Subject: Enclosed six-axis arm for our machine-tending cells

Hello,

We build cells that load and unload machine tools, and we want our own floor-mounted six-axis robot arm in them, about 300 a year. On the arms we buy now, cables hang along the outside. They snag, and chips and coolant mist get at them. We need an arm with every motor and cable inside, dust-tight and easy to wipe down.

It must carry 10 kg, gripper included, at a reach of 1,466 mm from the vertical axis to the wrist centre. The load's centre may lie 90 mm in front of the tool face. We need 130°/s on the first three axes, 200°/s on the wrist's three, and a return to a taught point within ±0.1 mm. The base must turn 150° each way, the upper arm swing from 70° back to 110° forward of upright, and the tool turn 300° each way. If the control fails, the first three axes must still be stopped at the ends of their travel. All axes must hold when the power goes.

Our floor plate has a 450 mm square pad with four M16 threads on a 260 × 340 mm rectangle. Some cells have it turned by 90°. Grippers fit ISO 9409-1-50-4-M6. Our cabinet has six 220 V three-phase servo drivers and a 24 V brake supply. One plug must part arm and cabinet. The supply allows the arm a mean of 1,600 W over a working cycle. Our hoist limits the arm to 200 kg.

This is a middle-priced product: cost matters, but not ahead of service life. We have machining, assembly and paint, and the usual suppliers for castings, forgings, extrusions, mouldings, sheet metal, gears, plating, heat treatment and catalogue drives.

Regards,
Cell engineering

---

**What the load asks of the joints**

1. **Link lengths.** J2 stands 160 mm ahead of J1 and 495 mm above the floor. The upper arm is 645 mm long. The forearm's line lies 145 mm above J3, with 645 mm to the wrist centre. Stretched, that gives 160 + 645 + √(645² + 145²) = 1,466 mm. The tool face is 135 mm further on.

2. **The shoulder governs.** At full stretch the payload alone puts 10 × 9.81 × 1.441 = 141 N m on J2. With the arm's own weight I estimate 410 N m. Each kilogram at the wrist costs J2 another 12.8 N m, so the links from the upper arm to the wrist head are aluminium. Base and turret are iron, where stiffness counts and mass costs J2 no torque.

3. **No balancing spring.** A spring would relieve J2 but adds a moving assembly to enclose. By that estimate, a 412 N m reducer just holds 10 kg at the tool face without one. The price is that the controller must lower J2's acceleration as the arm stretches.

**Getting cables through six turning joints**

4. **J1: hollow centre.** A motor on the axis would be simplest, but it blocks the cables' straight way up. The motor therefore stands 88.5 mm to the side and drives a hollow reducer through a 25- and a 93-tooth gear. A fixed sleeve of 44 mm bore takes the ten leads, bundled to 20 mm.

5. **J2 and J3: rolling loops.** Hollow units here would need offset motors and a wider shoulder. Instead the motors lie on the axes, and six leads roll in ring-shaped channels round the reducers, 84 and 82 mm high. The tightest loop for its lead's thickness has a 33.5 mm radius on a 4.4 mm lead, 7.6 diameters.

6. **One-sided upper arm.** A forked arm needs a second bearing and aligned seats at each joint. The reducers have main bearings, so one hollow beam beside the turret is enough, and it carries the leads. It is about 155 × 76 mm at the waist with 6 mm walls. J2's peak of 1,029 N m gives about 13 MPa there (section modulus 78,500 mm³). The hub is worse: J1's peak torque bends it sideways, to an estimated 80 MPa beside one screw. Sand-cast A356-T6 endures only about 60 MPa of reversed stress, so the hub must be thickened there and then tested.

7. **J4 to J6: motors close to their joints.** Nested shafts through the forearm would lighten the wrist, but bevel gears add play and need shimming. J4's motor sits in the elbow and J5's in the fork. Both drive by belt, which leaves J4's axis free for cables. J6's motor rides in the head, and its leads coil round a hollow stub on J5.

8. **Forearm tube.** It is 96 mm outside and 82 mm inside. Even J3's whole peak of 612 N m gives only 612,000 / 40,600 = 15 MPa.

**Drives, axis by axis**

9. **Motors sized for speed and torque**, and kept small because mean power is limited. They total 4.25 kW.

- J1: 1.5 kW, 121:1, 455 N m rated and 1,225 peak. A 0.3 s ramp with the arm stretched needs about 770 N m (90 kg m² with the motor's rotor, estimated, × 8.6 rad/s²).
- J2: 1.5 kW, 121:1, 412 N m rated against about 410. The brake holds 10 × 121 = 1,210 N m.
- J3: 0.75 kW, 121:1, 230 N m rated against about 145 estimated. The brake holds 387 N m.
- J4: 0.2 kW, 2 × 50 = 100:1, 39 N m rated against about 24.
- J5: 0.2 kW, 4/3 × 100 = 133:1, 28 N m rated. The load needs 98.1 × 0.225 = 22.1 N m and the hand about 1.7.
- J6: 0.1 kW, 80:1, 17 N m rated. The weight of a load centred on the flange puts no torque on it.

**Stopping a runaway arm**

10. **Parts that yield and are renewed.** Rigid stops would pass the crash on to reducers and castings. J1's lug meets buffers on a mild steel block with a 24 mm shank. J1's peak puts 6.7 kN on it, 67 mm above its socket: 449 N m, against 512 N m for the shank to fold. J2 and J3 have perforated soft-aluminium pads in tracks of their own, nearer the axis than the cable channels. The wrist axes stop by control only.

**Floor, plug and tool**

11. **Foot.** It is 396 mm square, since the screws' seats reach 185 mm to each side of the axis. Eight holes make two rectangles of 260 × 340 mm at right angles, so the arm can face along or across the plate.

12. **Connections.** One modular plug sits behind the base. The tool flange follows the ISO pattern. A battery beside the plug keeps the encoders' turn counts.

**How the pieces are made at 300 a year**

- Base and turret: sand-cast grey and ductile iron, 8 mm walls.
- Upper arm, elbow housing, forearm tube, fork, head, and the cast covers and lids: sand-cast A356 with cored rooms. Die-casting tools would not pay at this volume. Joint seats are machined, and pilots and diamond pins locate the links on the reducers' outputs.
- Collar, J6 adapter, guide rings and driven pulleys: turned or milled 6061. Tool flange, sleeve and stub: turned C45.
- J1's gears: quenched and tempered 42CrMo4. The teeth are hobbed on ground bores. After that only the pinion's seal track is hardened, by induction, so no full quench distorts them.
- Stop block: S235. Stop pads: 1050 plate. J4 cable liner: acetal.
- Motor plates, brackets, connector plate, battery lid and bottom cover: laser-cut S235. Arm lids: 5052.
- Gaskets and grommets: NBR sheet. Battery board: FR4.
- Bought: motors with brakes and encoders, reducers, belts, motor pulleys, seals, wrist bearing, connector, clips and screws.

**Order of assembly**

1. Fit sleeve, dust strip and stop block to the base.
2. Fit the J1 reducer and centre gear to the turret, lower it on, and bolt the carrier from below.
3. Fit the cable bracket, the J1 motor, then the J2 drive with its guide ring.
4. Bolt on the upper arm through the opening at its shoulder end.
5. Build the elbow with J3 and J4 aside, tension J4's belt, then bolt it on.
6. Add collar, liner and tube. Build the wrist aside, tension J5's belt and fit it.
7. Lay the leads as the links go on. Clip and couple them, fill the gears with grease and plug the ports.
8. Close the covers and set the zeros at the drilled marks.

For service, the motors of J1 to J5 are behind covers or lids, and J6's comes out of the head with its adapter. The wrist's leads part at couplers in the elbow. J6's coil gives slack to unplug its drive outside the head.

**Check against the brief**

- Reach: met, 1,466 mm to the wrist centre.
- Payload of 10 kg at that reach: to be tested, since an estimated 410 N m leaves J2 only 2 N m of its rating.
- Load centre 90 mm ahead: met at J5 (23.8 of 28 N m). Missed at J2 with the hand stretched outward at full reach: about 419 N m against 412. J2 needs a larger reducer, and with it a wider seat, hub and cable channel; until then the controller must keep a full load's centre within the bare flange's reach.
- Speed: met, 148°/s against 130 and 225°/s against 200. J5's motor then runs at its 5,000 rpm limit.
- Repeatability: to be tested. J1's 0.12 mm gear backlash alone allows 0.12 / 69.75 / 32.54 × 1,466 = 0.08 mm at the wrist.
- Travel: met. J1 ±165° (150 asked), J2 80° back and 112° forward (70 and 110), J6 ±360° (300). Over a flat floor the elbow touches at about 130°, and with a stop beyond that a runaway arm would hit the floor first. J2's forward stop therefore begins at 114°. Its pad gives 12 mm at a radius of 60.6 mm, which is 11°, so it is fully crushed at 125°.
- Stops: missed as sized, and to be tested once changed. J1's shank begins to yield at its skin below peak torque. J2's peak puts 17 kN on 155 mm² of pad, 110 MPa, and J3's puts 12.5 kN on 105 mm², 119 MPa. 1050-H14 yields at 85 to 105 MPa, so the motors alone can crush the pads. J1's shank has 512 − 449 = 63 N m to spare, 63 J per radian of bend, against ½ × 90 × 2.58² = 300 J in the swinging arm. With the control failed, the drivers' peak currents let all three motors exceed these peaks. Before losses, 24 A gives 3 × 4.8 × 121 = 1,742 N m at J1 and J2, and 13 A gives 13 / 4.5 × 2.4 × 121 = 839 N m at J3. Shank and pads must be strengthened to withstand that, absorb the swing and bear the arm's weight as well, and the reducers, guide rings and castings checked for the higher force. J2's forward pad must still be fully crushed before 130°. The model below has neither this strengthening, nor J2's larger reducer, nor the thicker arm hub, nor the plugs and fillers for pockets and drain, and its release waits for all of them.
- Holding without power: met by six brakes, as long as the belts of J4 and J5 are whole. Those two hold 150 and 200 N m against about 24. A torn belt could drop the hand and its load. The brakes' 1.5 N m pull 1.5 / 0.0127 = 118 N in J4's belt and 1.5 / 0.0191 = 79 N in J5's. Both belts are therefore bought with a breaking strength of at least 1,200 N, ten times the higher pull, and renewed every two years.
- Motors and cables inside: met. Dust-tightness, and keeping out coolant mist: to be tested on the whole arm, once the open 8 mm drain by J1's reducer has a plug. All six joints have felt strips, since J4, J5 and J6 would otherwise have open gaps of 1.5 to 2 mm in front of their reducers. The strips are 4 mm high. At J4 and J5 they sit 2 mm deep before a gap of 1.5 mm, at J6 1.5 mm deep before one of 2 mm, so 4 − 3.5 = 0.5 mm is squeezed, which adds a little drag. Wiping down: missed at the covers' screw pockets and the 38 mm deep pocket round J1's stop shank, which can hold chips. The latter needs a soft filler that lets the shank bend. The elbow lid's screw heads lie flush, since 5 mm lower they would leave such pockets too. The cable cover's round ones need flush plugs that follow its bevel and slope, and those open to the side need fillers that grip the screws' heads. The shapes and grip of both have to be worked out, and the arm then tested.
- Floor threads, both plate directions, tool pattern, single plug, 220 V and 24 V: met. The buyer must say whether the six drivers suit their motors, of which J1's and J2's take 8 A, 24 A at peak, and whether the brake supply gives 3 A. The foot fits the 450 mm pad, but the box behind it and the plug overhang the pad's edge, to 416 mm from J1's axis, and the cable's bend needs more. Whether the cells have that room is also to be asked; if not, the plug must move.
- Mass: 160 kg estimated against 200, so met if weighing confirms it.
- Mean power of 1,600 W: to be tested.
- Cost: not costed.
- Service life: not shown. The lives of reducers, belts and rolling leads have to be worked out for the cells' working cycle.

Other weak spots: all reducers but J4's need their bolt circles matched to the make that is bought. The thick rings round the J2 and J3 reducer seats may hide porosity, so the first castings are radiographed.

design.py (build123d, millimetres) builds the pieces and their assembly, and ends with product, the parts list, where each made piece names the folder of its shop programs. Its other words: bodies: what moves as one, the first standing still; joins: how the copies of a body hold; joints: a tree, each at 0 in the pose drawn; couples: gears, screws, belts and cables; cables: drawn only; order: each copy with the way it comes from, and how far; show: about six seconds of the product at work; stands: false if it is held, hung or bolted down; mounted: what a wall, door or bench holds; part_of: the larger machine; yearly: how many are made in a year; spec: the ratings, loads, sizes and flows of such a product; drives: what moves each axis; tools: tool points with their payload; tolerances: datums, sizes and fits that matter, by piece. Part 1 of 5:

FILE: design.py
"""Six-axis enclosed handling robot, 10 kg at 1,466 mm. It faces -x;"near" is its -y side."""
import math
from collections import namedtuple
from functools import cache

from build123d import *


# ---------------------------------------------------------------- axes and pose
SHOULDER_X, SHOULDER_Z = -160, 495
UPPER_ARM, ELBOW_OFFSET, FOREARM, HAND = 645, 145, 645, 135
LEAN, RISE = 29, 34  # upper arm back from upright, forearm above level
J1_RANGE, J4_RANGE, J5_RANGE, J6_RANGE = 165, 190, 125, 360  # to each side
J2_BACK, J2_FORWARD, J3_DOWN, J3_UP = 80, 112, 75, 145  # from upright and from square
OVERRUN = 2  # degrees from the ends of the J1, J2 and J3 ranges to their stops

# ---------------------------------------------------------------- fits and fastening
PITCH = {3: 0.5, 4: 0.7, 5: 0.8, 6: 1, 8: 1.25, 10: 1.5, 12: 1.75, 16: 2}
TAP_DRILL = {3: 2.5, 4: 3.3, 5: 4.2, 6: 5, 8: 6.8, 10: 8.5, 12: 10.2}
SINK = {4: 8, 5: 10}
CLEAR = {3: 3.4, 4: 4.5, 5: 5.5, 6: 6.6, 8: 9, 10: 11, 16: 18}  # ISO 273 medium
HEAD = {3: 5.5, 4: 7, 5: 8.5, 6: 10, 8: 13, 10: 16, 16: 24}  # ISO 4762
SLIP, GRIP, RUN, FLOAT = 0.04, 0.08, 0.9, 0.1  # off a pilot, on a pressed spigot, between the parts of a bought unit, off a liner
LEAD_IN = 0.8
DRAFT = math.tan(math.radians(1))
GASKET, SQUEEZED = 1, 0.8
DOWEL, DOWEL_L, DOWEL_LAND, DOWEL_PLAY, TIGHT = 6, 16, 1.6, 0.01, 0.02  # and what comes off a hole that keeps a dowel or a bearing
SMALL_DOWEL, SMALL_DOWEL_L, DOWEL_END = 4, 8, 0.4  # at the wrist's reducers; and how far a pin's chamfer goes past the reamed length
WASHER = {8: (8.4, 16, 1.6), 10: (10.5, 20, 2)}  # ISO 7089
PORT, J1_PORT, PORT_SUNK, PORT_PITCH, PLUG_LENGTH = 8, 12, 1.5, {8: 1, 12: 1.5}, {8: 8, 12: 10}  # grease ports for DIN 906 plugs
PORT_THREAD = {size: PORT_SUNK + length + 3 for size, length in PLUG_LENGTH.items()}
BUNG_D, BUNG_L = 7.4, 8  # close the tooling holes
MARK_D, MARK_DEPTH, MARK_AT = 3, 1.2, 5  # zero marks, and their distance from a joint's gap
FELT_W, FELT_H, FELT_SEAT = 3, 4, 1.5  # dust strips, and the rebates that hold them
WRIST_FELT_D, DEEP_FELT_SEAT = {"J4": 116, "J5": 60, "J6": 53}, 2  # the bores of the wrist's strips, and the seats of J4's and J5's, whose gaps are narrower
BRACKET_T = 3  # the cable brackets' sheet, and the inside radius of their bends
SEAM_T, SEAM_BOSS_W, SEAM_RELIEF, SEAM_RELIEF_L, CAST_FILLET = 4, 10, 7, 20, 3  # the flange under a motor cover, its screws' bosses, and the depth, length and root of the reliefs between them

# ---------------------------------------------------------------- bought drives
Servo = namedtuple("Servo", "square pilot pilot_l circle screw flange shaft shaft_l key length end_screw")
SERVO_130 = Servo(130, 110, 6, 145, 8, 12, 22, 55, 6, 149, 8)
SERVO_80 = Servo(80, 70, 3, 90, 6, 7, 19, 35, 6, 130, 6)
SERVO_60 = Servo(60, 50, 3, 70, 4, 7, 11, 30, 4, 100, 0)
SERVO_40 = Servo(40, 30, 3, 46, 4, 5, 8, 25, 3, 100, 3)
# A reducer lies along z with its output up; z = 0 is the input side of its flange.
# J4's has a catalogue's sizes; the others have those of their class, and their bolt circles need matching to the make that is bought
Reducer = namedtuple("Reducer", "flange flange_t circle count screw body back front face out out_circle out_count out_screw shaft ratio")
J1_UNIT = Reducer(222, 24, 202, 8, 10, 182, 20, 44, 50, 150, 116, 8, 10, 65, 32.54)
J2_UNIT = Reducer(159, 22, 147, 16, 6, 136, 18, 41, 44, 112, 84, 9, 10, 40, 121)
J3_UNIT = Reducer(133, 22, 123, 16, 5, 113, 8, 49, 52, 92, 66, 9, 8, 30, 121)
J4_UNIT = Reducer(115, 9, 102, 12, 4, 90, 27.5, 20, 21, 76, 57, 12, 4, 35, 50)
J5_UNIT = Reducer(88, 7, 79, 12, 3, 70, 0, 17, 22, 56, 40, 8, 4, 20, 100)
J6_UNIT = Reducer(78, 8, 71, 12, 3, 62, 20, 13, 17, 50, 21, 6, 5, 20, 80)
CYCLOIDAL, J6_DOWEL_R = (J1_UNIT, J2_UNIT, J3_UNIT), 19
Seal = namedtuple("Seal", "shaft bore width")  # DIN 3760
J1_SEAL, J2_SEAL, J3_SEAL, J5_SEAL, J6_SEAL = Seal(50, 72, 8), Seal(40, 62, 7), Seal(30, 47, 7), Seal(42, 52, 4), Seal(20, 32, 7)
CORD, CORD_DEPTH, CORD_WIDTH = 2, 1.5, 2.8  # O-rings and their grooves
HUB_GROOVE = {J5_UNIT: 27, J6_UNIT: 13}  # in the output's face, for the O-ring that shuts its bore off from the screw holes
J4_RECESS, J4_RECESS_L, J4_SHAFT_OUT = 40, 2, 1  # in the J4 unit's output face, and how far its shaft stands past that face

# ---------------------------------------------------------------- base
FOOT, FOOT_T, FOOT_CORNER = 396, 22, 50
ANCHOR, ANCHOR_A, ANCHOR_B, ANCHOR_SEAT = 16, 130, 170, 21.5
RELIEF_W, RELIEF_H = 110, 5
DRUM_R, DRUM_FOOT_R, DRUM_H, IRON_WALL = 170, 175, 257, 8
BOX_HALF, BOX_X, BOX_Z0, BOX_Z1, BOX_BLEND = 91, 290, 14, 243, 12
PLATE_T = 4
DECK_Z0, DECK_Z1, DECK_FACE, DECK_SEAT, DECK_UNDER = 137, 151, 149, 146, 124
INLET_ANGLE, INLET_Z, INLET_R, GREASE_BORE, PORT_RIB = 45, 134, 62, 5, 22  # J1's grease goes in under the reducer, through a rib of the deck
DRAIN_ANGLE, DRAIN_D, J1_MARK = 90, 8, 110
HATCH, HATCH_RECESS, HATCH_DEPTH, HATCH_CIRCLE, HATCH_T = 280, 326, 8, 304, 2
SLEEVE_BORE, SLEEVE_FLANGE, SLEEVE_FLANGE_T, SLEEVE_TOP = 44, 76, 5, 280
STOP_X, STOP_FLOOR, STOP_ROOT, STOP_D, STOP_HEAD_L = 189, 165, 205, 24, 34  # the J1 stop block: its shank's foot, where that leaves its socket, its diameter, and its head
STOP_SWAY, STOP_BOSS, STOP_WALL = 28, 38, 14  # to each side, the pocket in which the shank can bend and the boss round it; the boss behind the shank
STOP_SCREW, STOP_SCREW_L, STOP_SCREW_Z, STOP_FLAT, STOP_FLAT_L = 8, 16, 180, 1.5, 12  # its set screw
BUFFER_R, BUFFER_D, BUFFER_L, BUFFER_STUD = 183, 25, 10, 6
CLIP_X, CLIP_Z, BASE_CLIP, ARM_CLIP, WRIST_CLIP = 115, 110, 20, 13, 10
PLUG_Y, PLUG_Z = -44, 92
PLUG_L, PLUG_W, PLUG_SCREWS, PLUG_WINDOW = 94, 43, (103, 32), (82, 35)  # size 16 B
SOCKET_H, HOOD_H = 29, 66
BAY_Y, BAY_W, BAY_H, BAY_RIM, BAY_PITCH = 30, 56, 176, 10, 88  # the battery's opening, its lid's overlap, and from battery to board
BOARD_L, BOARD_W, BOARD_R, BOARD_T, BOARD_INSET, BOARD_STANDOFF, BATTERY_SCREWS = 84, 44, 2, 1.6, 4, 10, 74

# ---------------------------------------------------------------- turret
RING_Z0, RING_Z1, SKIRT_R, RING_FLOOR = DRUM_H + 2, 301, 117, 268
RING_UNDER, RING_LAND_R = RING_Z0 - 2.5, 157  # the underside as cast, and where its faced land over the base's rim begins
LUG_X, LUG_HALF, LUG_Z = -192, 17, 285
WALL_Y, PAD_Y, TAIL_X, TAIL_CORNER = 88, -92, 200, 40
LID_X, LID_Z, LID_SLOPE, LID_L, LID_H = -50, 505, 21, 254, 26  # the seam's front end, and the lid on it
LID_WINDOW = (21, 243, 72, 45)  # from, to, half width, corner
LID_SCREWS, LID_POCKET, LID_SEAT = [(12, 75), (240, 68)], 14, 6
BOSS_X, BOSS_Y, BOSS_R, BOSS_Z, EYE_SEAT = -5, 120, 18, 400, 32  # seats the collar of an eyebolt DIN 580 M12
SIDE_PAD, SIDE_PAD_X, SIDE_PAD_Z, SIDE_HOLES = (78, 66), 85, 329, (50, 30)
SIDE_PAD_BACK = -WALL_Y + 14  # that pad's inner face, behind its blind threads
BARREL_R, BARREL_NEAR_R, BARREL_FAR_R, BARREL_Y = 105, 101, 102, 120
COVER_H, COVER_SIDE, COVER_FACE_R, COVER_WALL = 90, 58, 70, 5
DROP_X, DROP_Z, DROP_R, DROP_ROOT, DROP_WINDOW = 60, -108, 40, 90, 44  # tip of the drop-shaped cover, from J2
COVER_SCREW_R, COVER_SCREW_ANGLES, COVER_POCKET, COVER_SEAT = 94.5, (50, 180, 260, 335), 24, 10
NOTCH_L, NOTCH_DEPTH, J2_NOTCH = 18, 4, 191  # notches in the rims of J2 and J3
J1_SEAT, J1_MOTOR_Z, GEAR_Z, GEAR_W, GEAR_WEB, GEAR_ROOF = 196, 284, 230, 20, 8, 256
MODULE, PINION_TEETH, GEAR_TEETH, BACKLASH = 1.5, 25, 93, 0.06  # the backlash comes off the teeth of each gear
J1_MOTOR_X = MODULE * (PINION_TEETH + GEAR_TEETH) / 2
GEAR_BORE, GEAR_CIRCLE, GEAR_HUB = 62, 76, 92
J2_SEAT, J2_MOTOR_Y, J2_MOTOR_TURN, J2_CHAMBER, NEAR_MOUTH = 58, 20, -22.5, 194, 176
OUTLET_Y, OUTLET_Z, J2_PORT = 70, 271, (38, 247.5)  # J1's grease outlet over the centre gear; the J2 outlet's y and angle
BRACKET_Y, BRACKET_Z, BRACKET_H, BRACKET_SCREWS = -30, 284, 106, (11, 25)  # the cable bracket's bend, the height of its clip, and its screws behind the bend
# A channel is the ring-shaped room round a reducer, in which the cables roll. It begins in the housing and ends at a closed roof in the arm's hub, and holds nothing else.
# It has a radius, a width, and the y of its floor and of the housing's rim. The cables come in at the angle of its entry, and leave at that of its exit in the arm.
Channel = namedtuple("Channel", "r width floor rim entry exit")
J2_CHANNEL = Channel(88.5, 16, J2_SEAT, BARREL_Y, 300, 184)
JOINT_GAP, ROOF_Y, ROOF_FILLET, WALL_STOCK = 2, 142, 3, 2  # and what is bored out of a channel's cast wall
CABLE_PITCH, SLOT_BEND = 8, 17  # in a cable slot, and its further length for their bends
TAPE_T, TAPE_W, TAPE_TOP, TAPE_PLAY = 0.5, 80, 140.5, 0.5  # lines a channel's outer wall, and bridges the joint's gap
# The guide ring is the channel's inner wall, and the stop has a track of its own inside it. A lug of the ring meets one of two pads, which lie against a lug of the arm.
# A stop has the angle of the ring's lug in the housing, its pads' height, the number of holes in each, and the size of their screws.
Stop = namedtuple("Stop", "lug pad holes screw")
J2_STOP, J3_STOP = Stop(90, 31, 3, 4), Stop(270, 21, 2, 3)
TRACK_W, TRACK_Y, TRACK_GAP, LUG_W, LUG_REACH = 15, 135, 1, 25, 12.5  # the track's width and floor, the ring's gap to the arm, a lug's length along the track and its reach across it
PAD_W, PAD_END, PAD_HOLE, PAD_PITCH, PAD_CRUSH = 12, 14, 7, 10, 4  # a pad's width, its length without holes, and the size, pitch and stroke of each hole
GUIDE_RIM, GUIDE_PLAY, PAD_CHAMFER, LUG_EDGE = 1, 0.2, 1, 1  # the ring's rim round its screws' heads and its play on the reducer; a pad's edges, which clear the track's root, and those of the arm's lug

# ---------------------------------------------------------------- upper arm (x from J2 to J3)
ARM_Y0, ARM_Y1, ARM_CHAMFER, ARM_WALL = BARREL_Y + JOINT_GAP, 198, 22, 6
HUB2_R, HUB3_R, WAIST_R, HUB3_Y = 104, 84, 3400, 112
J3_NOTCH, HUB2_MARK, HUB3_MARK = 188, 95, 70
HUB_BACK, HUB_SEAT, CLIP_Y, HUB_RAMP = 164, 152, 167, 36  # the back of each hub's plate, its screws' seats, its boss, and how far it runs out into the arm's wall
HUB_RIB_T, HUB_RIB_Z, HUB_RIB_X = 12, (2, -30), (60, 120)  # two ribs tie the J2 hub's plate to the arm's back, beside the cables
HUB_WALLS = (0, 168), (232, 334)  # from the ribs on, two walls close that hub's rim to a box, but for the cables' way
HUB2_WINDOW, HUB3_WINDOW, LID_RIM, ARM_LID_T = 128, 92, 14, 3
PILOT2, PILOT3 = 50, 40
HUB_BOSS_R, HUB_BOSS_SPOT, HUB_DISH_R, HUB_DISH_Y = 19, 12, 28, 148  # the boss for clip, grease inlet and earth, the radius of the latter two, and how far J2's hub is cored out round it
GROMMET_Y, GROMMET_T, GROMMET_OVER = 35, 8, 1.13

# ---------------------------------------------------------------- elbow (origin on J4, above J3)
CASE_HALF, CASE_BOTTOM, CASE_TOP, CASE_REAR_TOP, CASE_CHAMFER = 66, -65, 62, 75, 15
NOSE_X, NOSE_R, NOSE_CONE_X, NOSE_CONE_R, CASE_X = -136, 65, -106, 83, 75
BEAD_X, BEAD_W, BEAD_H = -106, 8, 3  # across the top, behind the nose
GUSSET_HALF, GUSSET_TOP, GUSSET_FOOT = 50, (-122, -48), (-78, -165)
DRUM3_R, DRUM3_NEAR_R, DRUM3_FAR_R, DRUM3_Y0, DRUM3_Y1, LIGHT_WALL = 84, 79, 82, -80, 110, 6
CAP_H, CAP_SIDE, CAP_FACE_R, CAP_SCREW_R, CAP_POCKET, CAP_SEAT = 50, 35, 63, 72, 16, 12
REAR_LID_INSET, REAR_LID_H, REAR_WINDOW, REAR_SCREW = 7, 21, (50, 56, 24), (48, 52)
J3_SEAT, J3_MOTOR_Y, J3_CHAMBER = 60, 33, 155
J3_CHANNEL, J3_PORT = Channel(72, 10, J3_SEAT, DRUM3_Y1, 36, 320), (49, 292.5)
J4_SEAT, J4_WALL, J4_BACK, J4_BACK_D, STANDOFF, STANDOFF_AT = -125, -105, -106.5, 114, 35, (42.5, -28)
CAST_ROOM = 4  # between a motor and a wall that stays as cast
BELT_PORT_AT, BELT_PORT_D = (-84, -22), 40  # in the far wall, to hook the J4 belt on and to pluck its span
SHELF_L, SHELF_HALF, SHELF_GAP, SHELF_CLIP_X, SHELF_EARTH, SHELF_EARS = 96, 31, 16, -16, (-26, -23), (24, 4)  # the cable bracket on the J4 motor plate
COUPLER_W, COUPLER_H, COUPLER_L, COUPLER_EAR, COUPLER_SCREW = 19, 7, 28, 2, (4, 6.3)  # they part the wrist's cables, to change the J4 belt or the forearm
COUPLER_X, COUPLER_Y = -66, {"J5": 21, "encoders": 0, "J6": -21}  # on that bracket
COLLAR_R, COLLAR_X0, COLLAR_X1 = 64, -137.5, -160
LINER_D, LINER_BORE, LINER_FLANGE, LINER_FLANGE_T, LINER_L, LINER_CIRCLE = 27, 22, 49, 3, 85, 42

# ---------------------------------------------------------------- belts, HTD 5M
Belt = namedtuple("Belt", "teeth small")  # its own teeth and those of the motor's pulley
BELT_PITCH, BELT_W, LARGE_TEETH, J4_BELT, J5_BELT = 5, 9, 32, Belt(45, 16), Belt(85, 24)
PITCH_LINE, BELT_BACK, TOOTH_W, TOOTH_DEPTH = 0.57, 1.17, 3.1, 2.2
TOOTH_TIP_R = 0.5  # on a pulley's teeth, for the fillets at the roots of the belt's, as ISO 13050 H5M has it
PULLEY_W, PULLEY_BORE, PULLEY_PILOT, PULLEY_RECESS, PULLEY_CIRCLE = 12, 29, 42, 2, 35.5
BELT_AT, MOTOR_PLATE_T, TENSION = 19, 4, 2  # the belt's middle from the motor's flange; the plate and its travel each way

# ---------------------------------------------------------------- forearm (the fork's origin is the wrist centre)
TUBE_R, TUBE_BORE, TUBE_FLANGE_T, TUBE_PILOT, TUBE_PILOT_L = 48, 82, 12, 94, 4
TUBE_REAR_CIRCLE, TUBE_FRONT_CIRCLE, TUBE_SCREWS = 112, 108, 12
FORK_X, FORK_FLANGE_R, FORK_FLANGE_T = 212, 60, 14
TUBE_L = FOREARM + COLLAR_X1 - FORK_X
CHEEK_R, CHEEK_HALF, GAP_HALF, CROTCH_X, CROTCH_R = 57, 46, 40, 102, 24
NEAR_Y, KINK_X, KINK, FAR_Y, FAR_X = -65, 137, 18, 66, 190
POCKET_R, POCKET_HALF, POCKET_X, J5_SEAT, J5_PLATE_Y, FAR_FLOOR = 45, 33, 191, -50, -44, 47
RIM_T, RIB_H, RIB_HALF, RIB_KINK, RIB_SLOPE, BELT_COVER_X, THIN_WALL = 5, 22, (28.5, 24), 141, 23, 196, 4  # the rib narrows with the belt
CHEEK_SCREW_X, CHEEK_SCREW_Z, NOSE_SCREW_X, SLOPE_SCREW, FAR_SCREW_X = 90, 39, -51.5, 51, 178
CABLE_COVER_H, CABLE_COVER_KINK, CABLE_COVER_END, CABLE_COVER_SEAT = 19, 115, 8, 4
GREASE_ANGLES = (135, 45)  # J5's inlet and outlet
MOTOR_WINDOW = (34, 32, 6.5)  # half length, half height and corner of the J5 motor's milled window
PLATE_SCREWS, WRIST_CLIP_AT, FORK_EARTH_AT = (40, 22), Vector(97, 60, 7), Vector(55, 60, -4)
BEARING_D, BEARING_OD, BEARING_W, BEARING_Y, BEARING_BED = 50, 65, 7, 42, 0.15  # 6810, and the play that retaining compound fills once the head has lined it up
STUB_D, STUB_BORE, STUB_Y0, STUB_Y1, CIRCLIP_D, CIRCLIP_T = 56, 40, 31, 55, 47, 2

# ---------------------------------------------------------------- wrist head (origin at the wrist centre, flange down)
HEAD_HALF, HEAD_SIDE, HEAD_FACE, HEAD_TAIL, HEAD_R = 42, 38.5, -60, 72, 56
HEAD_WALL_Y, HEAD_MOUTH, CORNER_SCREW = -26, 58, (35.5, 32)
ADAPTER_T, J6_SEAT, ADAPTER_PILOT_L = 17, -92, 3
TOOL_D, TOOL_L, TOOL_RECESS, TOOL_RECESS_L, TOOL_CIRCLE = 63, 28, 31.5, 6, 50  # ISO 9409-1-50-4-M6

X, Y, Z = Vector(1, 0, 0), Vector(0, 1, 0), Vector(0, 0, 1)
ARM = Pos(SHOULDER_X, 0, SHOULDER_Z) * Rot(0, LEAN - 90, 0)
ELBOW = Pos((ARM * Pos(UPPER_ARM, 0, 0)).position) * Rot(0, RISE, 0) * Pos(0, 0, ELBOW_OFFSET)
WRIST = ELBOW * Pos(-FOREARM, 0, 0)
J2_AT, J3_AT = (SHOULDER_X, SHOULDER_Z), (0, -ELBOW_OFFSET)
LID_PLANE = Plane(Pos(LID_X, 0, LID_Z) * Rot(0, LID_SLOPE, 0))
REAR_PLANE = Plane((CASE_X, 0, (CASE_BOTTOM + CASE_REAR_TOP) / 2), Y, X)
PANEL_PLANE = Plane((BOX_X, 0, (BOX_Z0 + BOX_Z1) / 2), Y, X)
KINK_PLANE = Plane(Pos(KINK_X, 0, 0) * Rot(0, KINK, 0))  # the sloping seam, as the belt cover has it
BELT_COVER_PLANE = Plane((0, NEAR_Y, 0), X, -Y)


# ================================================================ sketches and features
def sin(degrees):
    return math.sin(math.radians(degrees))


def cos(degrees):
    return math.cos(math.radians(degrees))


def tan(degrees):
    return math.tan(math.radians(degrees))


def polar(r, degrees):
    return r * cos(degrees), r * sin(degrees)


def ring(diameter, count, start=0):
    return [polar(diameter / 2, start + 360 * k / count) for k in range(count)]


def corners(a, b):
    return [(a, b), (-a, b), (-a, -b), (a, -b)]


def both(spots):
    return [(a, side * b) for a, b in spots for side in (1, -1)]


def on_x(x, spots, at=(0, 0)):
    return [Vector(x, at[0] + a, at[1] + b) for a, b in spots]


def on_y(y, spots, at=(0, 0)):
    return [Vector(at[0] + a, y, at[1] + b) for a, b in spots]


def on_z(z, spots, at=(0, 0)):
    return [Vector(at[0] + a, at[1] + b, z) for a, b in spots]


def on(plane, spots, height=0):
    return [plane.from_local_coords((a, b, height)) for a, b in spots]


CENTRE = [(0, 0)]


def outline(points):
    """A face through (x, y) or (x, y, corner radius)."""
    spots, runs = [Vector(p[0], p[1]) for p in points], []
    for k, here in enumerate(spots):
        radius = points[k][2] if len(points[k]) > 2 else 0
        a, b = (spots[k - 1] - here).normalized(), (spots[(k + 1) % len(spots)] - here).normalized()
        half = math.acos(max(-1, min(1, a.dot(b)))) / 2
        leg = radius / math.tan(half)
        runs.append((here + a * leg, here + (a + b).normalized() * (radius / math.sin(half) - radius) if radius else None, here + b * leg))
    edges = []
    for (start, middle, end), (following, _, _) in zip(runs, runs[1:] + runs[:1]):
        if middle is not None:
            edges.append(Edge.make_three_point_arc(start, middle, end))
        if (following - end).length > 1e-6:
            edges.append(Edge.make_line(end, following))
    return Face(Wire(edges))


def oblong(x0, x1, y0, y1, radius=0):
    return outline([(x0, y0, radius), (x1, y0, radius), (x1, y1, radius), (x0, y1, radius)])


def octagon(half, low, high, cut, radius=0):
    return outline([(a, b, radius) for a, b in [(half, low + cut), (half, high - cut), (half - cut, high), (cut - half, high), (-half, high - cut), (-half, low + cut), (cut - half, low), (half - cut, low)]])


def disc(diameter, at=(0, 0)):
    return Face(Wire.make_circle(diameter / 2, Plane(Vector(*at))))


def keyhole(radius, half, end, blend, corner):
    """A circle about the origin that runs out into a band along +x."""
    angle = math.degrees(math.asin((half + blend) / (radius + blend)))
    touch, start = polar(radius, angle), (radius + blend) * cos(angle)
    bend = Vector(start, half + blend) + Vector(*polar(blend, 225 + angle / 2))
    edges = [Edge.make_three_point_arc(touch, (-radius, 0), (touch[0], -touch[1])), Edge.make_line((end, corner - half), (end, half - corner))]
    for s in (1, -1):
        edges += [Edge.make_three_point_arc((touch[0], s * touch[1]), (bend.X, s * bend.Y), (start, s * half)), Edge.make_line((start, s * half), (end - corner, s * half)),
                  Edge.make_three_point_arc((end - corner, s * half), (end - corner * (1 - cos(45)), s * (half - corner * (1 - cos(45)))), (end, s * (half - corner)))]
    return Face(Wire([edges[0], *edges[5:8], edges[1], *edges[4:1:-1]]))


def arc_slot(radius, width, start, end):
    def spot(r, angle):
        return Vector(*polar(r, angle))
    inner, outer, middle = radius - width / 2, radius + width / 2, (start + end) / 2
    return Face(Wire([Edge.make_three_point_arc(spot(outer, start), spot(outer, middle), spot(outer, end)),
                      Edge.make_three_point_arc(spot(outer, end), spot(radius, end) + spot(width / 2, end + 90), spot(inner, end)),
                      Edge.make_three_point_arc(spot(inner, end), spot(inner, middle), spot(inner, start)),
                      Edge.make_three_point_arc(spot(inner, start), spot(radius, start) + spot(width / 2, start - 90), spot(outer, start))]))


def sector(inner, outer, start, end):
    out, back = ([Vector(*polar(r, angle)) for angle in (start, (start + end) / 2, end)] for r in (outer, inner))
    return Face(Wire([Edge.make_three_point_arc(*out), Edge.make_line(out[2], back[2]), Edge.make_three_point_arc(*back[::-1]), Edge.make_line(back[0], out[0])]))


def arc_angle(length, radius):
    return math.degrees(length / radius)


def at_x(x):
    return Plane((x, 0, 0), Y, X)


def at_y(y, at=(0, 0)):
    return Plane((at[0], y, at[1]), X, -Y)


def at_z(z):
    return Plane((0, 0, z))


def along_x(face, x0, x1):
    return Solid.extrude(at_x(x0) * face, X * (x1 - x0))


def along_y(face, y0, y1, at=(0, 0)):
    return Solid.extrude(at_y(y0, at) * face, Y * (y1 - y0))


def along_z(face, z0, z1):
    return Solid.extrude(at_z(z0) * face, Z * (z1 - z0))


def ruled(*faces):
    return Solid.make_loft([face.outer_wire() for face in faces], ruled=True)


def turned(profile, at=(0, 0, 0), way=Z):
    """A solid of revolution from (radius, height) or (radius, height, corner radius)."""
    return facing(at, way) * Solid.revolve(Plane.XZ * outline(profile), 360, Axis.Z)


def rod(diameter, start, end, at=(0, 0, 0), way=Z):
    return facing(Vector(at) + way * min(start, end), way) * Solid.make_cylinder(diameter / 2, abs(end - start))


def facing(at, way, turn=0):
    """A place whose z is way."""
    across = Y if abs(way.X) > 0.999 else (X - way * way.X).normalized()
    return Plane(at, across, way).location * Rot(0, 0, turn)


# Holes start at their points and go in against way. Kinds: drill (through), tap (blind), tap through, ream (blind),
# blind (with the drill's point), sink (flat bottom), seat (a fit with a lead-in), port (a grease way with a thread at its mouth).
Holes = namedtuple("Holes", "kind points way d depth")


def drill_depth(holes):
    """How deep the drill's full diameter goes in a blind hole."""
    return holes.depth + (2 * PITCH[holes.d] if holes.kind == "tap" else 1.5 if holes.kind == "ream" else 0)


def hole_profile(holes):
    r, depth = holes.d / 2, holes.depth
    if holes.kind in ("tap", "ream"):
        core = TAP_DRILL[holes.d] / 2 if holes.kind == "tap" else r - 0.1
        return [(0, 0), (r, 0), (r, -depth), (core, -depth), (core, -drill_depth(holes)), (0, -drill_depth(holes) - core / tan(59))]
    if holes.kind == "port":
        core = r - PORT_PITCH[holes.d] / 2
        return [(0, 0), (r, 0), (r, -PORT_THREAD[holes.d]), (core, -PORT_THREAD[holes.d]), (core, -depth), (0, -depth - core / tan(59))]
    if holes.kind == "blind":
        return [(0, 0), (r, 0), (r, -depth), (0, -depth - r / tan(59))]
    if holes.kind == "seat":
        return [(0, 0), (r + LEAD_IN, 0), (r, -LEAD_IN), (r, -depth), (0, -depth)]
    return [(0, 0), (r, 0), (r, -depth), (0, -depth)]


def cut_holes(*patterns):
    for holes in patterns:
        add([turned(hole_profile(holes), point, holes.way) for point in holes.points], mode=Mode.SUBTRACT)


def tapped(points, way, size, engaged):
    return Holes("tap", points, way, size, engaged + 2 * PITCH[size])


def doweled(points, way, tight=TIGHT, size=DOWEL, length=DOWEL_L):
    return Holes("ream", points, way, size - tight, length / 2 - DOWEL_END)


def small_doweled(points, way):
    return doweled(points, way, TIGHT, SMALL_DOWEL, SMALL_DOWEL_L)


def toward_y(kind, y, angle, centre, outside, d, depth):
    """A hole from a barrel's skin toward its axis, which lies along y."""
    return Holes(kind, on_y(y, [polar(outside, angle)], centre), Vector(cos(angle), 0, sin(angle)), d, depth)


def toward_z(kind, z, angle, outside, d, depth):
    """A hole from a drum's skin toward the z axis."""
    return Holes(kind, on_z(z, [polar(outside, angle)]), Vector(*polar(1, angle)), d, depth)


def outlet(y, angle, centre, outside, inside):
    return toward_y("port", y, angle, centre, outside, PORT, outside - inside)


def zero_mark(point, way):
    """Each joint has one on both of its links. A gauge with two points drops into the pair at the joint's zero: turret ahead, arm upright, forearm square, hand straight"""
    return Holes("blind", [Vector(point) + way * 0.5], way, MARK_D, MARK_DEPTH + 0.5)


def barrel_mark(y, angle, centre, radius):
    return zero_mark(on_y(y, [polar(radius, angle)], centre)[0], Vector(cos(angle), 0, sin(angle)))


def drum_mark(z, angle, radius):
    return zero_mark((*polar(radius, angle), z), Vector(*polar(1, angle)))


def felt_groove(axis, depth, at=(0, 0, 0), way=Z):
    """The seat of a wrist's dust strip, which goes into a face along way."""
    inner = WRIST_FELT_D[axis] / 2
    return turned([(inner, 0), (inner + FELT_W, 0), (inner + FELT_W, depth), (inner, depth)], at, way)


BEND_K = 0.38
BEND_L = math.pi / 2 * BRACKET_T * (1 + BEND_K)


def on_leg(height):
    """Where a height over a bracket's underside lies in its flat blank."""
    return height - 2 * BRACKET_T + BEND_L


def folded(blank):
    """A bracket's blank, bent up square from x = 0 on."""
    with BuildPart() as bracket:
        add(blank & along_z(oblong(-200, 0, -100, 100), 0, BRACKET_T))
        revolve(bracket.faces().group_by(Axis.X)[-1], Axis((0, 0, 2 * BRACKET_T), -Y), 90)
        add([Pos(2 * BRACKET_T, 0, 2 * BRACKET_T) * Rot(0, -90, 0) * Pos(-BEND_L, 0, 0) * leg for leg in (blank & along_z(oblong(BEND_L, 200, -100, 100), 0, BRACKET_T)).solids()])
    return bracket.part


def flange_spots(unit):
    return ring(unit.circle, unit.count, 0 if unit is J5_UNIT else 180 / unit.count)


def output_spots(unit):
    return ring(unit.out_circle, unit.out_count, 0 if unit.out_count % 2 else 180 / unit.out_count)


def dowel_spot(unit):
    return [(-J6_DOWEL_R if unit is J6_UNIT else -unit.out_circle / 2, 0)]


def dowel_size(unit):
    return (DOWEL, DOWEL_L) if unit in CYCLOIDAL else (SMALL_DOWEL, SMALL_DOWEL_L)


def motor_spots(servo, turn=0):
    return ring(servo.circle, 4, 45 + turn)


def pitch_radius(teeth):
    return teeth * BELT_PITCH / (2 * math.pi)


def belt_centres(belt):
    small, large, span = pitch_radius(belt.small), pitch_radius(LARGE_TEETH), 100
    for _ in range(20):
        a = math.asin((large - small) / span)
        span = (belt.teeth * BELT_PITCH - large * (math.pi + 2 * a) - small * (math.pi - 2 * a)) / (2 * math.cos(a))
    return span


J4_SPAN, J5_SPAN = belt_centres(J4_BELT), belt_centres(J5_BELT)


# ================================================================ outsides of the castings
def box_section(inset=0):
    half, low, high = BOX_HALF - inset, BOX_Z0 + inset, BOX_Z1 - inset
    lean = DRAFT * (high - low)
    return outline([(-half, low, 3), (half, low, 3), (half - lean, high, 7), (lean - half, high, 7)])


@cache
def base_skin():
    with BuildPart() as base:
        with BuildSketch(at_z(FOOT_T)):
            RectangleRounded(FOOT, FOOT, FOOT_CORNER)
        extrude(amount=-FOOT_T, taper=1.5)
        fillet(base.edges().group_by(Axis.Z)[-1], 5)
        with BuildPart() as drum:
            add(turned([(0, BOX_Z0 + 4), (DRUM_FOOT_R, BOX_Z0 + 4), (DRUM_R, DRUM_H), (0, DRUM_H)]))
            add(along_x(box_section(), 100, BOX_X))
            fillet([e for e in drum.edges() if e.length > 150 and e.bounding_box().size.Z > 150 and 130 < e.center().X < 170 and abs(e.center().Y) > 80], BOX_BLEND)
        root = 10  # the drum's root on the foot
        add(turned([(100, FOOT_T - 1), (DRUM_FOOT_R + root + 1, FOOT_T - 1), (DRUM_FOOT_R + root + 1, FOOT_T), (DRUM_FOOT_R, FOOT_T, root), (DRUM_FOOT_R - 1, FOOT_T + 2 * root), (100, FOOT_T + 2 * root)]))
        relief = outline([(-RELIEF_W / 2 - 6, -1), (RELIEF_W / 2 + 6, -1), (RELIEF_W / 2, RELIEF_H, 4), (-RELIEF_W / 2, RELIEF_H, 4)])
        add([along_x(relief, -FOOT, FOOT), along_y(relief, -FOOT, FOOT)], mode=Mode.SUBTRACT)
    return base.part


def drop(inset=0):
    """The tail that runs from the shoulder cover down to the rear, about J2."""
    root, centre = Vector(BARREL_NEAR_R - DROP_ROOT - 3, 0), Vector(DROP_X, DROP_Z)
    line = centre - root
    way, spread = math.degrees(math.atan2(line.Y, line.X)), math.degrees(math.acos((DROP_ROOT - DROP_R) / line.length))
    big = [root + Vector(*polar(DROP_ROOT - inset, angle)) for angle in (way + spread, way + 180, way - spread)]
    small = [centre + Vector(*polar(DROP_R - inset, angle)) for angle in (way - spread, way, way + spread)]
    return Face(Wire([Edge.make_three_point_arc(*big), Edge.make_line(big[2], small[0]), Edge.make_three_point_arc(*small), Edge.make_line(small[2], big[0])]))


def barrel():
    return turned([(0, PAD_Y), (BARREL_NEAR_R, PAD_Y), (BARREL_R, 0, 600), (BARREL_FAR_R, BARREL_Y), (0, BARREL_Y)], on_y(0, [J2_AT])[0], Y)


def neck(inset=0):
    """The flared column under the barrel."""
    half = WALL_Y - inset
    flare = [(150 - inset, RING_Z1 - 9), (150 - inset, 320, 60), (168 - inset, 358, 120), (215 - inset, 425), (215 - inset, 470)]
    foot = [(half + 30, RING_Z1 - 9), (half + 30, RING_Z1), (half, RING_Z1 + 2, 24)] if not inset else [(half, RING_Z1 - 9)]
    side = outline([*foot, (half, 470), (-half, 470), *[(-p[0], *p[1:]) for p in foot[::-1]]])
    return turned([(0, RING_Z1 - 9), *flare, (0, 470)]) & along_x(side, -230, 0)


def tail(inset=0):
    """The housing behind the barrel, in which the J1 motor stands."""
    half, end, corner = WALL_Y - inset, TAIL_X - inset, TAIL_CORNER - inset
    plan = outline([(-110, -half), (end, -half, corner), (end + 3, 0, 400), (end, half, corner), (-110, half)])
    bowl = turned([(0, RING_Z1 - 9), (DRUM_R - 6 - inset, RING_Z1 - 9), (DRUM_R - 1 - 1.2 * inset, RING_Z1 + 1), (230 - 1.2 * inset, 385), (230, 600), (0, 600)])
    return along_z(plan, RING_Z1 - 9, 560) & bowl & (LID_PLANE * along_z(oblong(-8 + inset, 400, -200, 200), -300, -1.8 * inset) + along_z(oblong(-120, LID_X, -200, 200), 0, 480))


def ring_ridge():
    """Gives the ring's two faces their draft at the mould's parting"""
    def section(g):
        half = [(SKIRT_R, RING_UNDER - 2 - g), (DRUM_R, RING_UNDER - g), (DRUM_R, RING_Z1 + g)]
        return outline([*half, (0, RING_Z1 + 6 + g), *[(-x, z) for x, z in half[::-1]]])
    ridge = ruled(*[at_y(y) * section(g) for y, g in ((-WALL_Y + 1, -0.95), (0, 0.7), (WALL_Y - 1, -0.95))])
    return ridge & turned([(0, J1_SEAT), (DRUM_R - 0.1, J1_SEAT), (DRUM_R - 0.1, RING_Z1 + 0.75, 4), (0, RING_Z1 + 6.75)])


@cache
def turret_skin():
    with BuildPart() as turret:
        add(turned([(0, J1_SEAT), (SKIRT_R, J1_SEAT), (SKIRT_R, RING_UNDER - 2, 5), (DRUM_R, RING_UNDER), (DRUM_R, RING_Z1, 4), (0, RING_Z1 + 6)]))
        add(ring_ridge())
        add(turned([(0, J1_SEAT + 6), (36, J1_SEAT + 9, 6), (36, RING_UNDER - 5, 6), (46, RING_UNDER), (0, RING_UNDER)], (J1_MOTOR_X, 0, 0)))  # round the pinion
        add([neck(), tail(), barrel()])
        add(ruled(at_y(-WALL_Y + 4, J2_AT) * drop(0.3), at_y(PAD_Y, J2_AT) * drop(0.5)))  # seat of the shoulder cover
        add(ruled(*[at_y(y, (SIDE_PAD_X, SIDE_PAD_Z)) * oblong(-SIDE_PAD[0] / 2 - g, SIDE_PAD[0] / 2 + g, -SIDE_PAD[1] / 2 - g, SIDE_PAD[1] / 2 + g, 5 + g) for y, g in ((-WALL_Y + 1, 2), (PAD_Y, 0))]))
        lug = outline([(-160, -LUG_HALF), (-160, LUG_HALF), (LUG_X + 0.5, LUG_HALF, 2), (LUG_X, 0), (LUG_X + 0.5, -LUG_HALF, 2)])
        add(along_z(lug, RING_Z0, LUG_Z + 1) & along_x(outline([(-30, RING_Z0), (30, RING_Z0), (30, LUG_Z - 0.5), (0, LUG_Z), (-30, LUG_Z - 0.5)]), LUG_X - 1, 0))
        for side in (1, -1):  # lifting bosses
            plan = [(BOSS_X - BOSS_R - 14, WALL_Y - 2), (BOSS_X - BOSS_R - 14, WALL_Y), (BOSS_X - BOSS_R - 2, WALL_Y, 10), (BOSS_X - BOSS_R, BOSS_Y + BOSS_R, BOSS_R - 1), (BOSS_X + BOSS_R, BOSS_Y + BOSS_R, BOSS_R - 1),
                    (BOSS_X + BOSS_R + 2, WALL_Y, 10), (BOSS_X + BOSS_R + 14, WALL_Y), (BOSS_X + BOSS_R + 14, WALL_Y - 2)]
            top = outline([(0, RING_Z1 - 9), (side * 150, RING_Z1 - 9), (side * 150, BOSS_Z - 0.5), (0, BOSS_Z + 2.5)])
            add(along_z(outline([(p[0], side * p[1], *p[2:]) for p in plan]), RING_Z1 - 9, 420) & along_x(top, -60, 60))
    return turret.part


def arm_outline(inset=0):
    """Two hubs joined by a waist of large radius."""
    a, b = WAIST_R + HUB2_R, WAIST_R + HUB3_R
    x = (a * a - b * b + UPPER_ARM ** 2) / (2 * UPPER_ARM)
    centre, far = Vector(x, math.sqrt(a * a - x * x)), Vector(UPPER_ARM, 0)
    p, q, m = centre * ((HUB2_R - inset) / a), far + (centre - far) * ((HUB3_R - inset) / b), centre - Vector(0, WAIST_R + inset)
    low = lambda v: Vector(v.X, -v.Y)
    return Face(Wire([Edge.make_three_point_arc(p, m, q), Edge.make_three_point_arc(q, far + X * (HUB3_R - inset), low(q)),
                      Edge.make_three_point_arc(low(q), low(m), low(p)), Edge.make_three_point_arc(low(p), X * (inset - HUB2_R), p)]))


ARM_MID = (ARM_Y0 + ARM_Y1) / 2


def arm_beam(wall=0):
    cut = ARM_CHAMFER - 0.6 * wall
    rows = [(ARM_Y0 + wall, wall + cut), (ARM_Y0 + wall + cut, wall + 0.4), (ARM_MID, wall), (ARM_Y1 - wall - cut, wall + 0.4), (ARM_Y1 - wall, wall + cut)]
    return ruled(*[at_y(y) * arm_outline(inset) for y, inset in rows])


@cache
def arm_skin():
    with BuildPart() as arm:
        add(arm_beam())
        for x, r, y in ((0, HUB2_R, ARM_Y0), (UPPER_ARM, HUB3_R, HUB3_Y)):
            add(turned([(0, y), (r - 1.5, y), (r - 0.7, ARM_Y0 + ARM_CHAMFER + 2), (0, ARM_Y0 + ARM_CHAMFER + 2)], (x, 0, 0), Y))
    return arm.part


def case_section(x, inset=0):
    top = CASE_TOP + (CASE_REAR_TOP - CASE_TOP) * (x - NOSE_CONE_X) / (CASE_X - NOSE_CONE_X) - inset
    half, low, cut = CASE_HALF - inset, CASE_BOTTOM + inset, CASE_CHAMFER - 0.6 * inset
    crown = DRAFT * half
    side = [(half - cut, low + crown, 3), (half, low + cut, 3), (half, top - cut, 3), (half - cut, top - crown, 3)]
    return at_x(x) * outline([(0, low), *side, (0, top), *[(-p[0], *p[1:]) for p in side[::-1]]])


def gusset(inset=0):
    def side(step):
        return outline([(GUSSET_TOP[0] + step, GUSSET_TOP[1]), (GUSSET_FOOT[0] + step, GUSSET_FOOT[1]), (64 - step, GUSSET_FOOT[1]), (64 - step, GUSSET_TOP[1])])
    half, cut = GUSSET_HALF - inset, CASE_CHAMFER - 0.6 * inset
    return ruled(*[at_y(y) * side(inset + step) for y, step in ((-half, cut + 1), (cut - half, 0.8), (0, 0), (half - cut, 0.8), (half, cut + 1))])


def nose(inset=0):
    spread = (NOSE_CONE_R - NOSE_R) / (NOSE_CONE_X - NOSE_X)
    return turned([(0, NOSE_X), (NOSE_R - 1.2 * inset, NOSE_X), (NOSE_R - 1.2 * inset + spread * 260, NOSE_X + 260), (0, NOSE_X + 260)], way=X)


def elbow_drum():
    return turned([(0, DRUM3_Y0), (DRUM3_NEAR_R, DRUM3_Y0), (DRUM3_R, 0), (DRUM3_FAR_R, DRUM3_Y1), (0, DRUM3_Y1)], on_y(0, [J3_AT])[0], Y)


@cache
def elbow_skin():
    with BuildPart() as elbow:
        add(ruled(case_section(NOSE_X + 12), case_section(CASE_X)))
        add(nose(), mode=Mode.INTERSECT)
        add(turned([(0, NOSE_X), (NOSE_R - 3, NOSE_X), (NOSE_R - 3, NOSE_X + 14), (0, NOSE_X + 14)], way=X))
        bead = lambda low: outline([(BEAD_X - BEAD_W / 2 - 2, CASE_TOP - 4), (BEAD_X + BEAD_W / 2 + 2, CASE_TOP - 4), (BEAD_X + BEAD_W / 2 - low, CASE_TOP + BEAD_H - low, 1.5), (BEAD_X - BEAD_W / 2 + low, CASE_TOP + BEAD_H - low, 1.5)])
        add([gusset(), elbow_drum(), ruled(*[at_y(side * (CASE_HALF - CASE_CHAMFER - 2)) * bead(abs(side)) for side in (-1, 0, 1)])])
    return elbow.part


def cheek_outline(inset=0, end=FORK_X):
    return keyhole(CHEEK_R - inset, CHEEK_HALF - inset, end - inset, 30 + inset, 6)


def near_seam(x):
    return NEAR_Y + max(0, x - KINK_X) * tan(KINK)

@cache
def fork_skin(stock=0):
    """With stock, the gap is as it is cast."""
    flange = FORK_X - FORK_FLANGE_T
    with BuildPart() as fork:
        add(along_y(cheek_outline(end=FORK_X - 2), NEAR_Y, FAR_Y))
        add(turned([(0, 130), (CHEEK_HALF - 4, 130), (FORK_FLANGE_R - 2, flange + 1.5), (0, flange + 1.5)], way=X))
        plan = lambda step: outline([(-70, NEAR_Y), (KINK_X, NEAR_Y), (flange + 1.5, near_seam(flange + 1.5)), (flange + 1.5, 36), (step, 36), (step, FAR_Y), (-70, FAR_Y)])
        add(ruled(at_z(-60) * plan(FAR_X - 0.2), at_z(0) * plan(FAR_X + 1), at_z(60) * plan(FAR_X - 0.2)), mode=Mode.INTERSECT)
        add(turned([(0, FAR_X - 4), (CHEEK_HALF + 4, FAR_X - 4), (FORK_FLANGE_R - 3, flange + 1.5), (0, flange + 1.5)], way=X) & along_z(oblong(0, 300, 30, 80), -80, 80))
        add(rod(2 * FORK_FLANGE_R, flange - 1, FORK_X, way=X) & along_y(outline([(flange + 1.2, -61), (FORK_X, -61), (FORK_X, 61), (flange + 1.2, 61), (flange, 0)]), -70, 70))
        gap = lambda g: oblong(-120, CROTCH_X + g, -GAP_HALF - g, GAP_HALF + g, CROTCH_R)
        add(ruled(at_z(-60) * gap(-stock), at_z(0) * gap(-stock - 60 * DRAFT), at_z(60) * gap(-stock)) if stock else along_z(gap(0), -60, 60), mode=Mode.SUBTRACT)
    return fork.part


def head_outline(inset=0, face=HEAD_FACE):
    half = HEAD_HALF - inset
    return outline([(-half, face), (half, face), (half, HEAD_TAIL - inset, half - 8), (-half, HEAD_TAIL - inset, half - 8)])


@cache
def head_skin():
    lean = DRAFT * HEAD_SIDE
    block = ruled(at_y(-HEAD_SIDE) * head_outline(lean), at_y(0) * head_outline(), at_y(HEAD_SIDE) * head_outline(lean))
    return block + turned([(0, -HEAD_SIDE), (HEAD_R - lean, -HEAD_SIDE), (HEAD_R, 0), (HEAD_R - lean, HEAD_SIDE), (0, HEAD_SIDE)], way=Y)


# Covers stand on their seams, z = 0. With a wall, each gives the room inside it.
def shoulder_cover_body(wall=0):
    rows = [(0, wall), (COVER_SIDE - 0.4 * wall, 1.2 + wall), (COVER_H - wall, BARREL_NEAR_R - COVER_FACE_R + 0.4 * wall)]
    body = turned([(0, 0), *[(BARREL_NEAR_R - inset, z) for z, inset in rows], (0, COVER_H - wall)]) + ruled(*[at_z(z) * drop(inset) for z, inset in rows])
    flank = outline([(-150, -1), (BARREL_NEAR_R + 2 - wall, -1), (COVER_FACE_R + 1 - wall, COVER_H + 1), (-150, COVER_H + 1)])
    return body & along_y(flank, -200, 200)


def elbow_cover_body(wall=0):
    return turned([(0, 0), (DRUM3_NEAR_R - wall, 0), (DRUM3_NEAR_R - 1 - wall, CAP_SIDE - 0.4 * wall, 3), (CAP_FACE_R - 0.4 * wall, CAP_H - wall, 3), (0, CAP_H - wall)])


def turret_lid_outline(inset=0):
    half = WALL_Y - 2 - inset
    return outline([(inset, -half, 14 - inset / 2), (LID_L - inset, -half, TAIL_CORNER - 2 - inset), (LID_L - inset, half, TAIL_CORNER - 2 - inset), (inset, half, 14 - inset / 2)])


def turret_lid_body(wall=0):
    return ruled(at_z(0) * turret_lid_outline(wall), at_z(LID_H - 6 - 0.4 * wall) * turret_lid_outline(0.6 + wall), at_z(LID_H - wall) * turret_lid_outline(6 + 0.4 * wall))


def rear_lid_outline(inset=0):
    high = (CASE_REAR_TOP - CASE_BOTTOM) / 2 - REAR_LID_INSET - inset
    return octagon(CASE_HALF - REAR_LID_INSET - inset, -high, high, 12 - 0.6 * inset, 5)


def rear_lid_body():
    return ruled(at_z(0) * rear_lid_outline(), at_z(REAR_LID_H - 2) * rear_lid_outline(0.5), at_z(REAR_LID_H) * rear_lid_outline(2))


def kinked(height, slope=KINK, below=-40):
    """All that lies under a roof which is level as far as the kink and then falls."""
    x = KINK_X + height * tan(slope / 2) if slope == KINK else RIB_KINK + (height - RIB_H) * tan(slope / 2)
    return along_y(outline([(-80, below), (215, below), (215, height - (215 - x) * tan(slope)), (x, height), (-80, height)]), -80, 80)


def belt_cover_hump(wall=0):
    """The rib over the belt and the stepped boss over its pulley."""
    top, halves, spread = RIB_H - wall, [half - 0.75 * wall for half in RIB_HALF], 0.28
    rib = [at_x(x) * outline([(-half - spread * (top + 30), -30), (half + spread * (top + 30), -30), (half, top, 5), (-half, top, 5)]) for x, half in zip((0, BELT_COVER_X), halves)]
    if wall:
        boss = [(0, -30), (41, -30), (40, 7, 3), (31, 9), (28, top - 0.01, 3), (0, top - 0.01)]
    else:
        boss = [(0, -30), (49, -30), (49, RIM_T), (44, RIM_T, 3), (42, 13, 4), (36, 13.5, 2), (32, top, 5), (0, top)]
    end = outline([(0, -31), (BELT_COVER_X - 0.6 - wall, -31), (BELT_COVER_X - 1.8 - wall, 23), (0, 23)])
    return ((ruled(*rib) & along_y(end, -60, 60)) + turned(boss)) & kinked(top, RIB_SLOPE, -45)


def belt_cover_plan():
    return ruled(at_z(-24) * cheek_outline(-0.3, BELT_COVER_X), at_z(RIM_T + 1) * cheek_outline(0.2, BELT_COVER_X))


def belt_cover_body():
    return (belt_cover_plan() & kinked(RIM_T)) + belt_cover_hump() - kinked(0)


def cable_cover_roof(wall=0):
    top = CABLE_COVER_H - wall
    return along_y(outline([(-80, -1), (FAR_X + 1, -1), (FAR_X + 1, CABLE_COVER_END - wall), (CABLE_COVER_KINK, top, 60), (-80, top)]), -80, 80)


def cable_cover_body():
    rows = [(0, 0), (CABLE_COVER_H - 3, 0.4), (CABLE_COVER_H + 1, 4)]
    return ruled(*[at_z(z) * cheek_outline(inset, FAR_X) for z, inset in rows]) & cable_cover_roof()


# ================================================================ base
PANEL_HALF, PANEL_HIGH = BOX_HALF - 4, (BOX_Z1 - BOX_Z0) / 2 - 1
PANEL_SCREWS = both([(a, 104) for a in (-77, 0, 77)]) + [(-77, 0), (77, 0)]
PANEL_WINDOW = oblong(-68, 68, -94, 94, 12)
HATCH_SCREWS = ring(HATCH_CIRCLE, 6, 30)
TOOLING_HOLES = ring(2 * 125, 6, 30)
ANCHORS = corners(ANCHOR_A, ANCHOR_B)
CLIP_WALL, CLIP_LEG, CLIP_OFFSET = 2.3, 1.8, {size: size / 2 + 8 for size in (BASE_CLIP, ARM_CLIP, WRIST_CLIP)}
BASE_CLIP_AT, BASE_EARTH_AT = on_z(CLIP_Z, both([(CLIP_X, CLIP_OFFSET[BASE_CLIP])]))
INLET_AT, J1_FELT_D = [polar(INLET_R, INLET_ANGLE)], 2 * (DRUM_R - IRON_WALL) + 1
BASE_HOLES = [
    Holes("drill", on_z(FOOT_T, ANCHORS + corners(ANCHOR_B, ANCHOR_A)), Z, CLEAR[ANCHOR], FOOT_T),
    Holes("sink", on_z(FOOT_T, ANCHORS + corners(ANCHOR_B, ANCHOR_A)), Z, 30, FOOT_T - ANCHOR_SEAT),
    Holes("sink", on_z(DRUM_H, CENTRE), Z, J1_FELT_D + 2 * FELT_W, FELT_SEAT),
    Holes("sink", on_z(DECK_Z1, CENTRE), Z, J1_UNIT.body + 12, DECK_Z1 - DECK_FACE),  # clear of the reducer's turning case
    Holes("seat", on_z(DECK_FACE, CENTRE), Z, J1_UNIT.out, DECK_FACE - DECK_SEAT),
    Holes("sink", on_z(DECK_SEAT, CENTRE), Z, SLEEVE_FLANGE + 0.2, SLEEVE_FLANGE_T),
    Holes("drill", on_z(DECK_SEAT, output_spots(J1_UNIT)), Z, CLEAR[10], DECK_SEAT - DECK_UNDER),
    doweled(on_z(DECK_SEAT, dowel_spot(J1_UNIT)), Z, 0.015),  # grey iron bears less
    Holes("sink", on_z(DECK_SEAT, INLET_AT), Z, GREASE_BORE + 2 * CORD_WIDTH, CORD_DEPTH),
    Holes("blind", on_z(DECK_SEAT - CORD_DEPTH, INLET_AT), Z, GREASE_BORE, DECK_SEAT - CORD_DEPTH - INLET_Z),
    Holes("sink", on_z(STOP_ROOT, [(STOP_X, 0)]), Z, STOP_D, STOP_ROOT - STOP_FLOOR),
    Holes("sink", on_z(0, CENTRE), -Z, HATCH_RECESS, HATCH_DEPTH),
    tapped(on_z(HATCH_DEPTH, HATCH_SCREWS), -Z, 4, 10),
    Holes("sink", on_z(DECK_UNDER - 2, output_spots(J1_UNIT)), -Z, 20, 2),
    tapped([BASE_CLIP_AT], -Z, 5, 10),
    tapped([BASE_EARTH_AT], -Z, 4, 8),
    tapped(on(PANEL_PLANE, PANEL_SCREWS), X, 5, 8),
    Holes("drill", on_z(DECK_Z1, TOOLING_HOLES), Z, CLEAR[6], DECK_Z1 - DECK_Z0),  # they hold the casting on its fixtures
]


def drum_radius(z):
    return DRUM_R + (DRUM_FOOT_R - DRUM_R) * (DRUM_H - z) / (DRUM_H - BOX_Z0 - 4)


BASE_PORT = toward_z("port", INLET_Z, INLET_ANGLE, drum_radius(INLET_Z - J1_PORT), J1_PORT, drum_radius(INLET_Z) - INLET_R + 2)
BASE_DRAIN = toward_z("blind", DECK_Z1 + 3, DRAIN_ANGLE, drum_radius(DECK_Z1), DRAIN_D, 2 * IRON_WALL)  # empties the trough round the reducer
BASE_MARK = drum_mark(DRUM_H - MARK_AT, J1_MARK, DRUM_R)


STOP_THREAD = Holes("tap through", [Vector(STOP_X + STOP_D / 2 + STOP_WALL, 0, STOP_SCREW_Z)], X, STOP_SCREW, STOP_WALL + 2)


def stop_pocket():
    return oblong(STOP_X - STOP_D / 2 - 1.5, STOP_X + STOP_D / 2 + 1.5, -STOP_SWAY, STOP_SWAY, 10)


@cache
def base_room():
    wall = DRUM_R - IRON_WALL
    with BuildPart() as room:
        add(along_x(box_section(IRON_WALL), 100, BOX_X - 16))
        add(turned([(0, DECK_Z0 - 6), (DRUM_R + 3, DECK_Z0 - 6), (DRUM_R, DRUM_H), (0, DRUM_H)]), mode=Mode.SUBTRACT)
        add(along_x(oblong(-100, 100, 0, 28), 0, 160), mode=Mode.SUBTRACT)
        add(turned([(0, -1), (HATCH / 2, -1), (HATCH / 2, 28), (wall + 4, 28, 5), (wall + 2, DECK_Z0, 6), (90, DECK_Z0, 8), (76, DECK_UNDER - 2, 3), (23, DECK_UNDER - 2), (23, DECK_Z1),
                    (wall + 2, DECK_Z1, 6), (wall, DRUM_H + 1), (0, DRUM_H + 1)]))
        add(PANEL_PLANE * along_z(PANEL_WINDOW, -20, 1))
        rib = along_y(outline([(78, DECK_Z0 + 2), (78, DECK_UNDER), (wall + 6, 70), (wall + 6, DECK_Z0 + 2)]), -4, 4)
        add([rib.rotate(Axis.Z, angle) for angle in (60, 120, 180, 240, 300)], mode=Mode.SUBTRACT)
        add([rod(20, 0, DECK_Z0 + 2 - CLIP_Z, at) for at in (BASE_CLIP_AT, BASE_EARTH_AT)], mode=Mode.SUBTRACT)
        add([along_z(oblong(wall + 4, STOP_THREAD.points[0].X, -STOP_BOSS, STOP_BOSS, 4), STOP_FLOOR - 10, BOX_Z1), rod(PORT_RIB, 70, wall + 6, (0, 0, INLET_Z), BASE_PORT.way)], mode=Mode.SUBTRACT)
    return room.part


def make_base():
    with BuildPart() as base:
        add(base_skin())
        add(base_room(), mode=Mode.SUBTRACT)
        add(along_z(stop_pocket(), STOP_ROOT, DRUM_H), mode=Mode.SUBTRACT)
        cut_holes(*BASE_HOLES, STOP_THREAD, BASE_PORT, BASE_DRAIN, BASE_MARK)
    return base.part


# The J1 stop block stands in a socket of the base. Its flanks lie square to the turret's lug as that meets their buffers.
STOP_ANGLE, STOP_NECK, STOP_H = 180 - J1_RANGE - OVERRUN, RING_Z0 - STOP_FLOOR, LUG_Z - STOP_FLOOR
BUFFER_WAY = Vector(*polar(1, STOP_ANGLE + 90))
BUFFER_AT = Vector(*polar(BUFFER_R, STOP_ANGLE)) - BUFFER_WAY * (LUG_HALF + BUFFER_L) + Vector(-STOP_X, 0, (STOP_NECK + STOP_H) / 2)
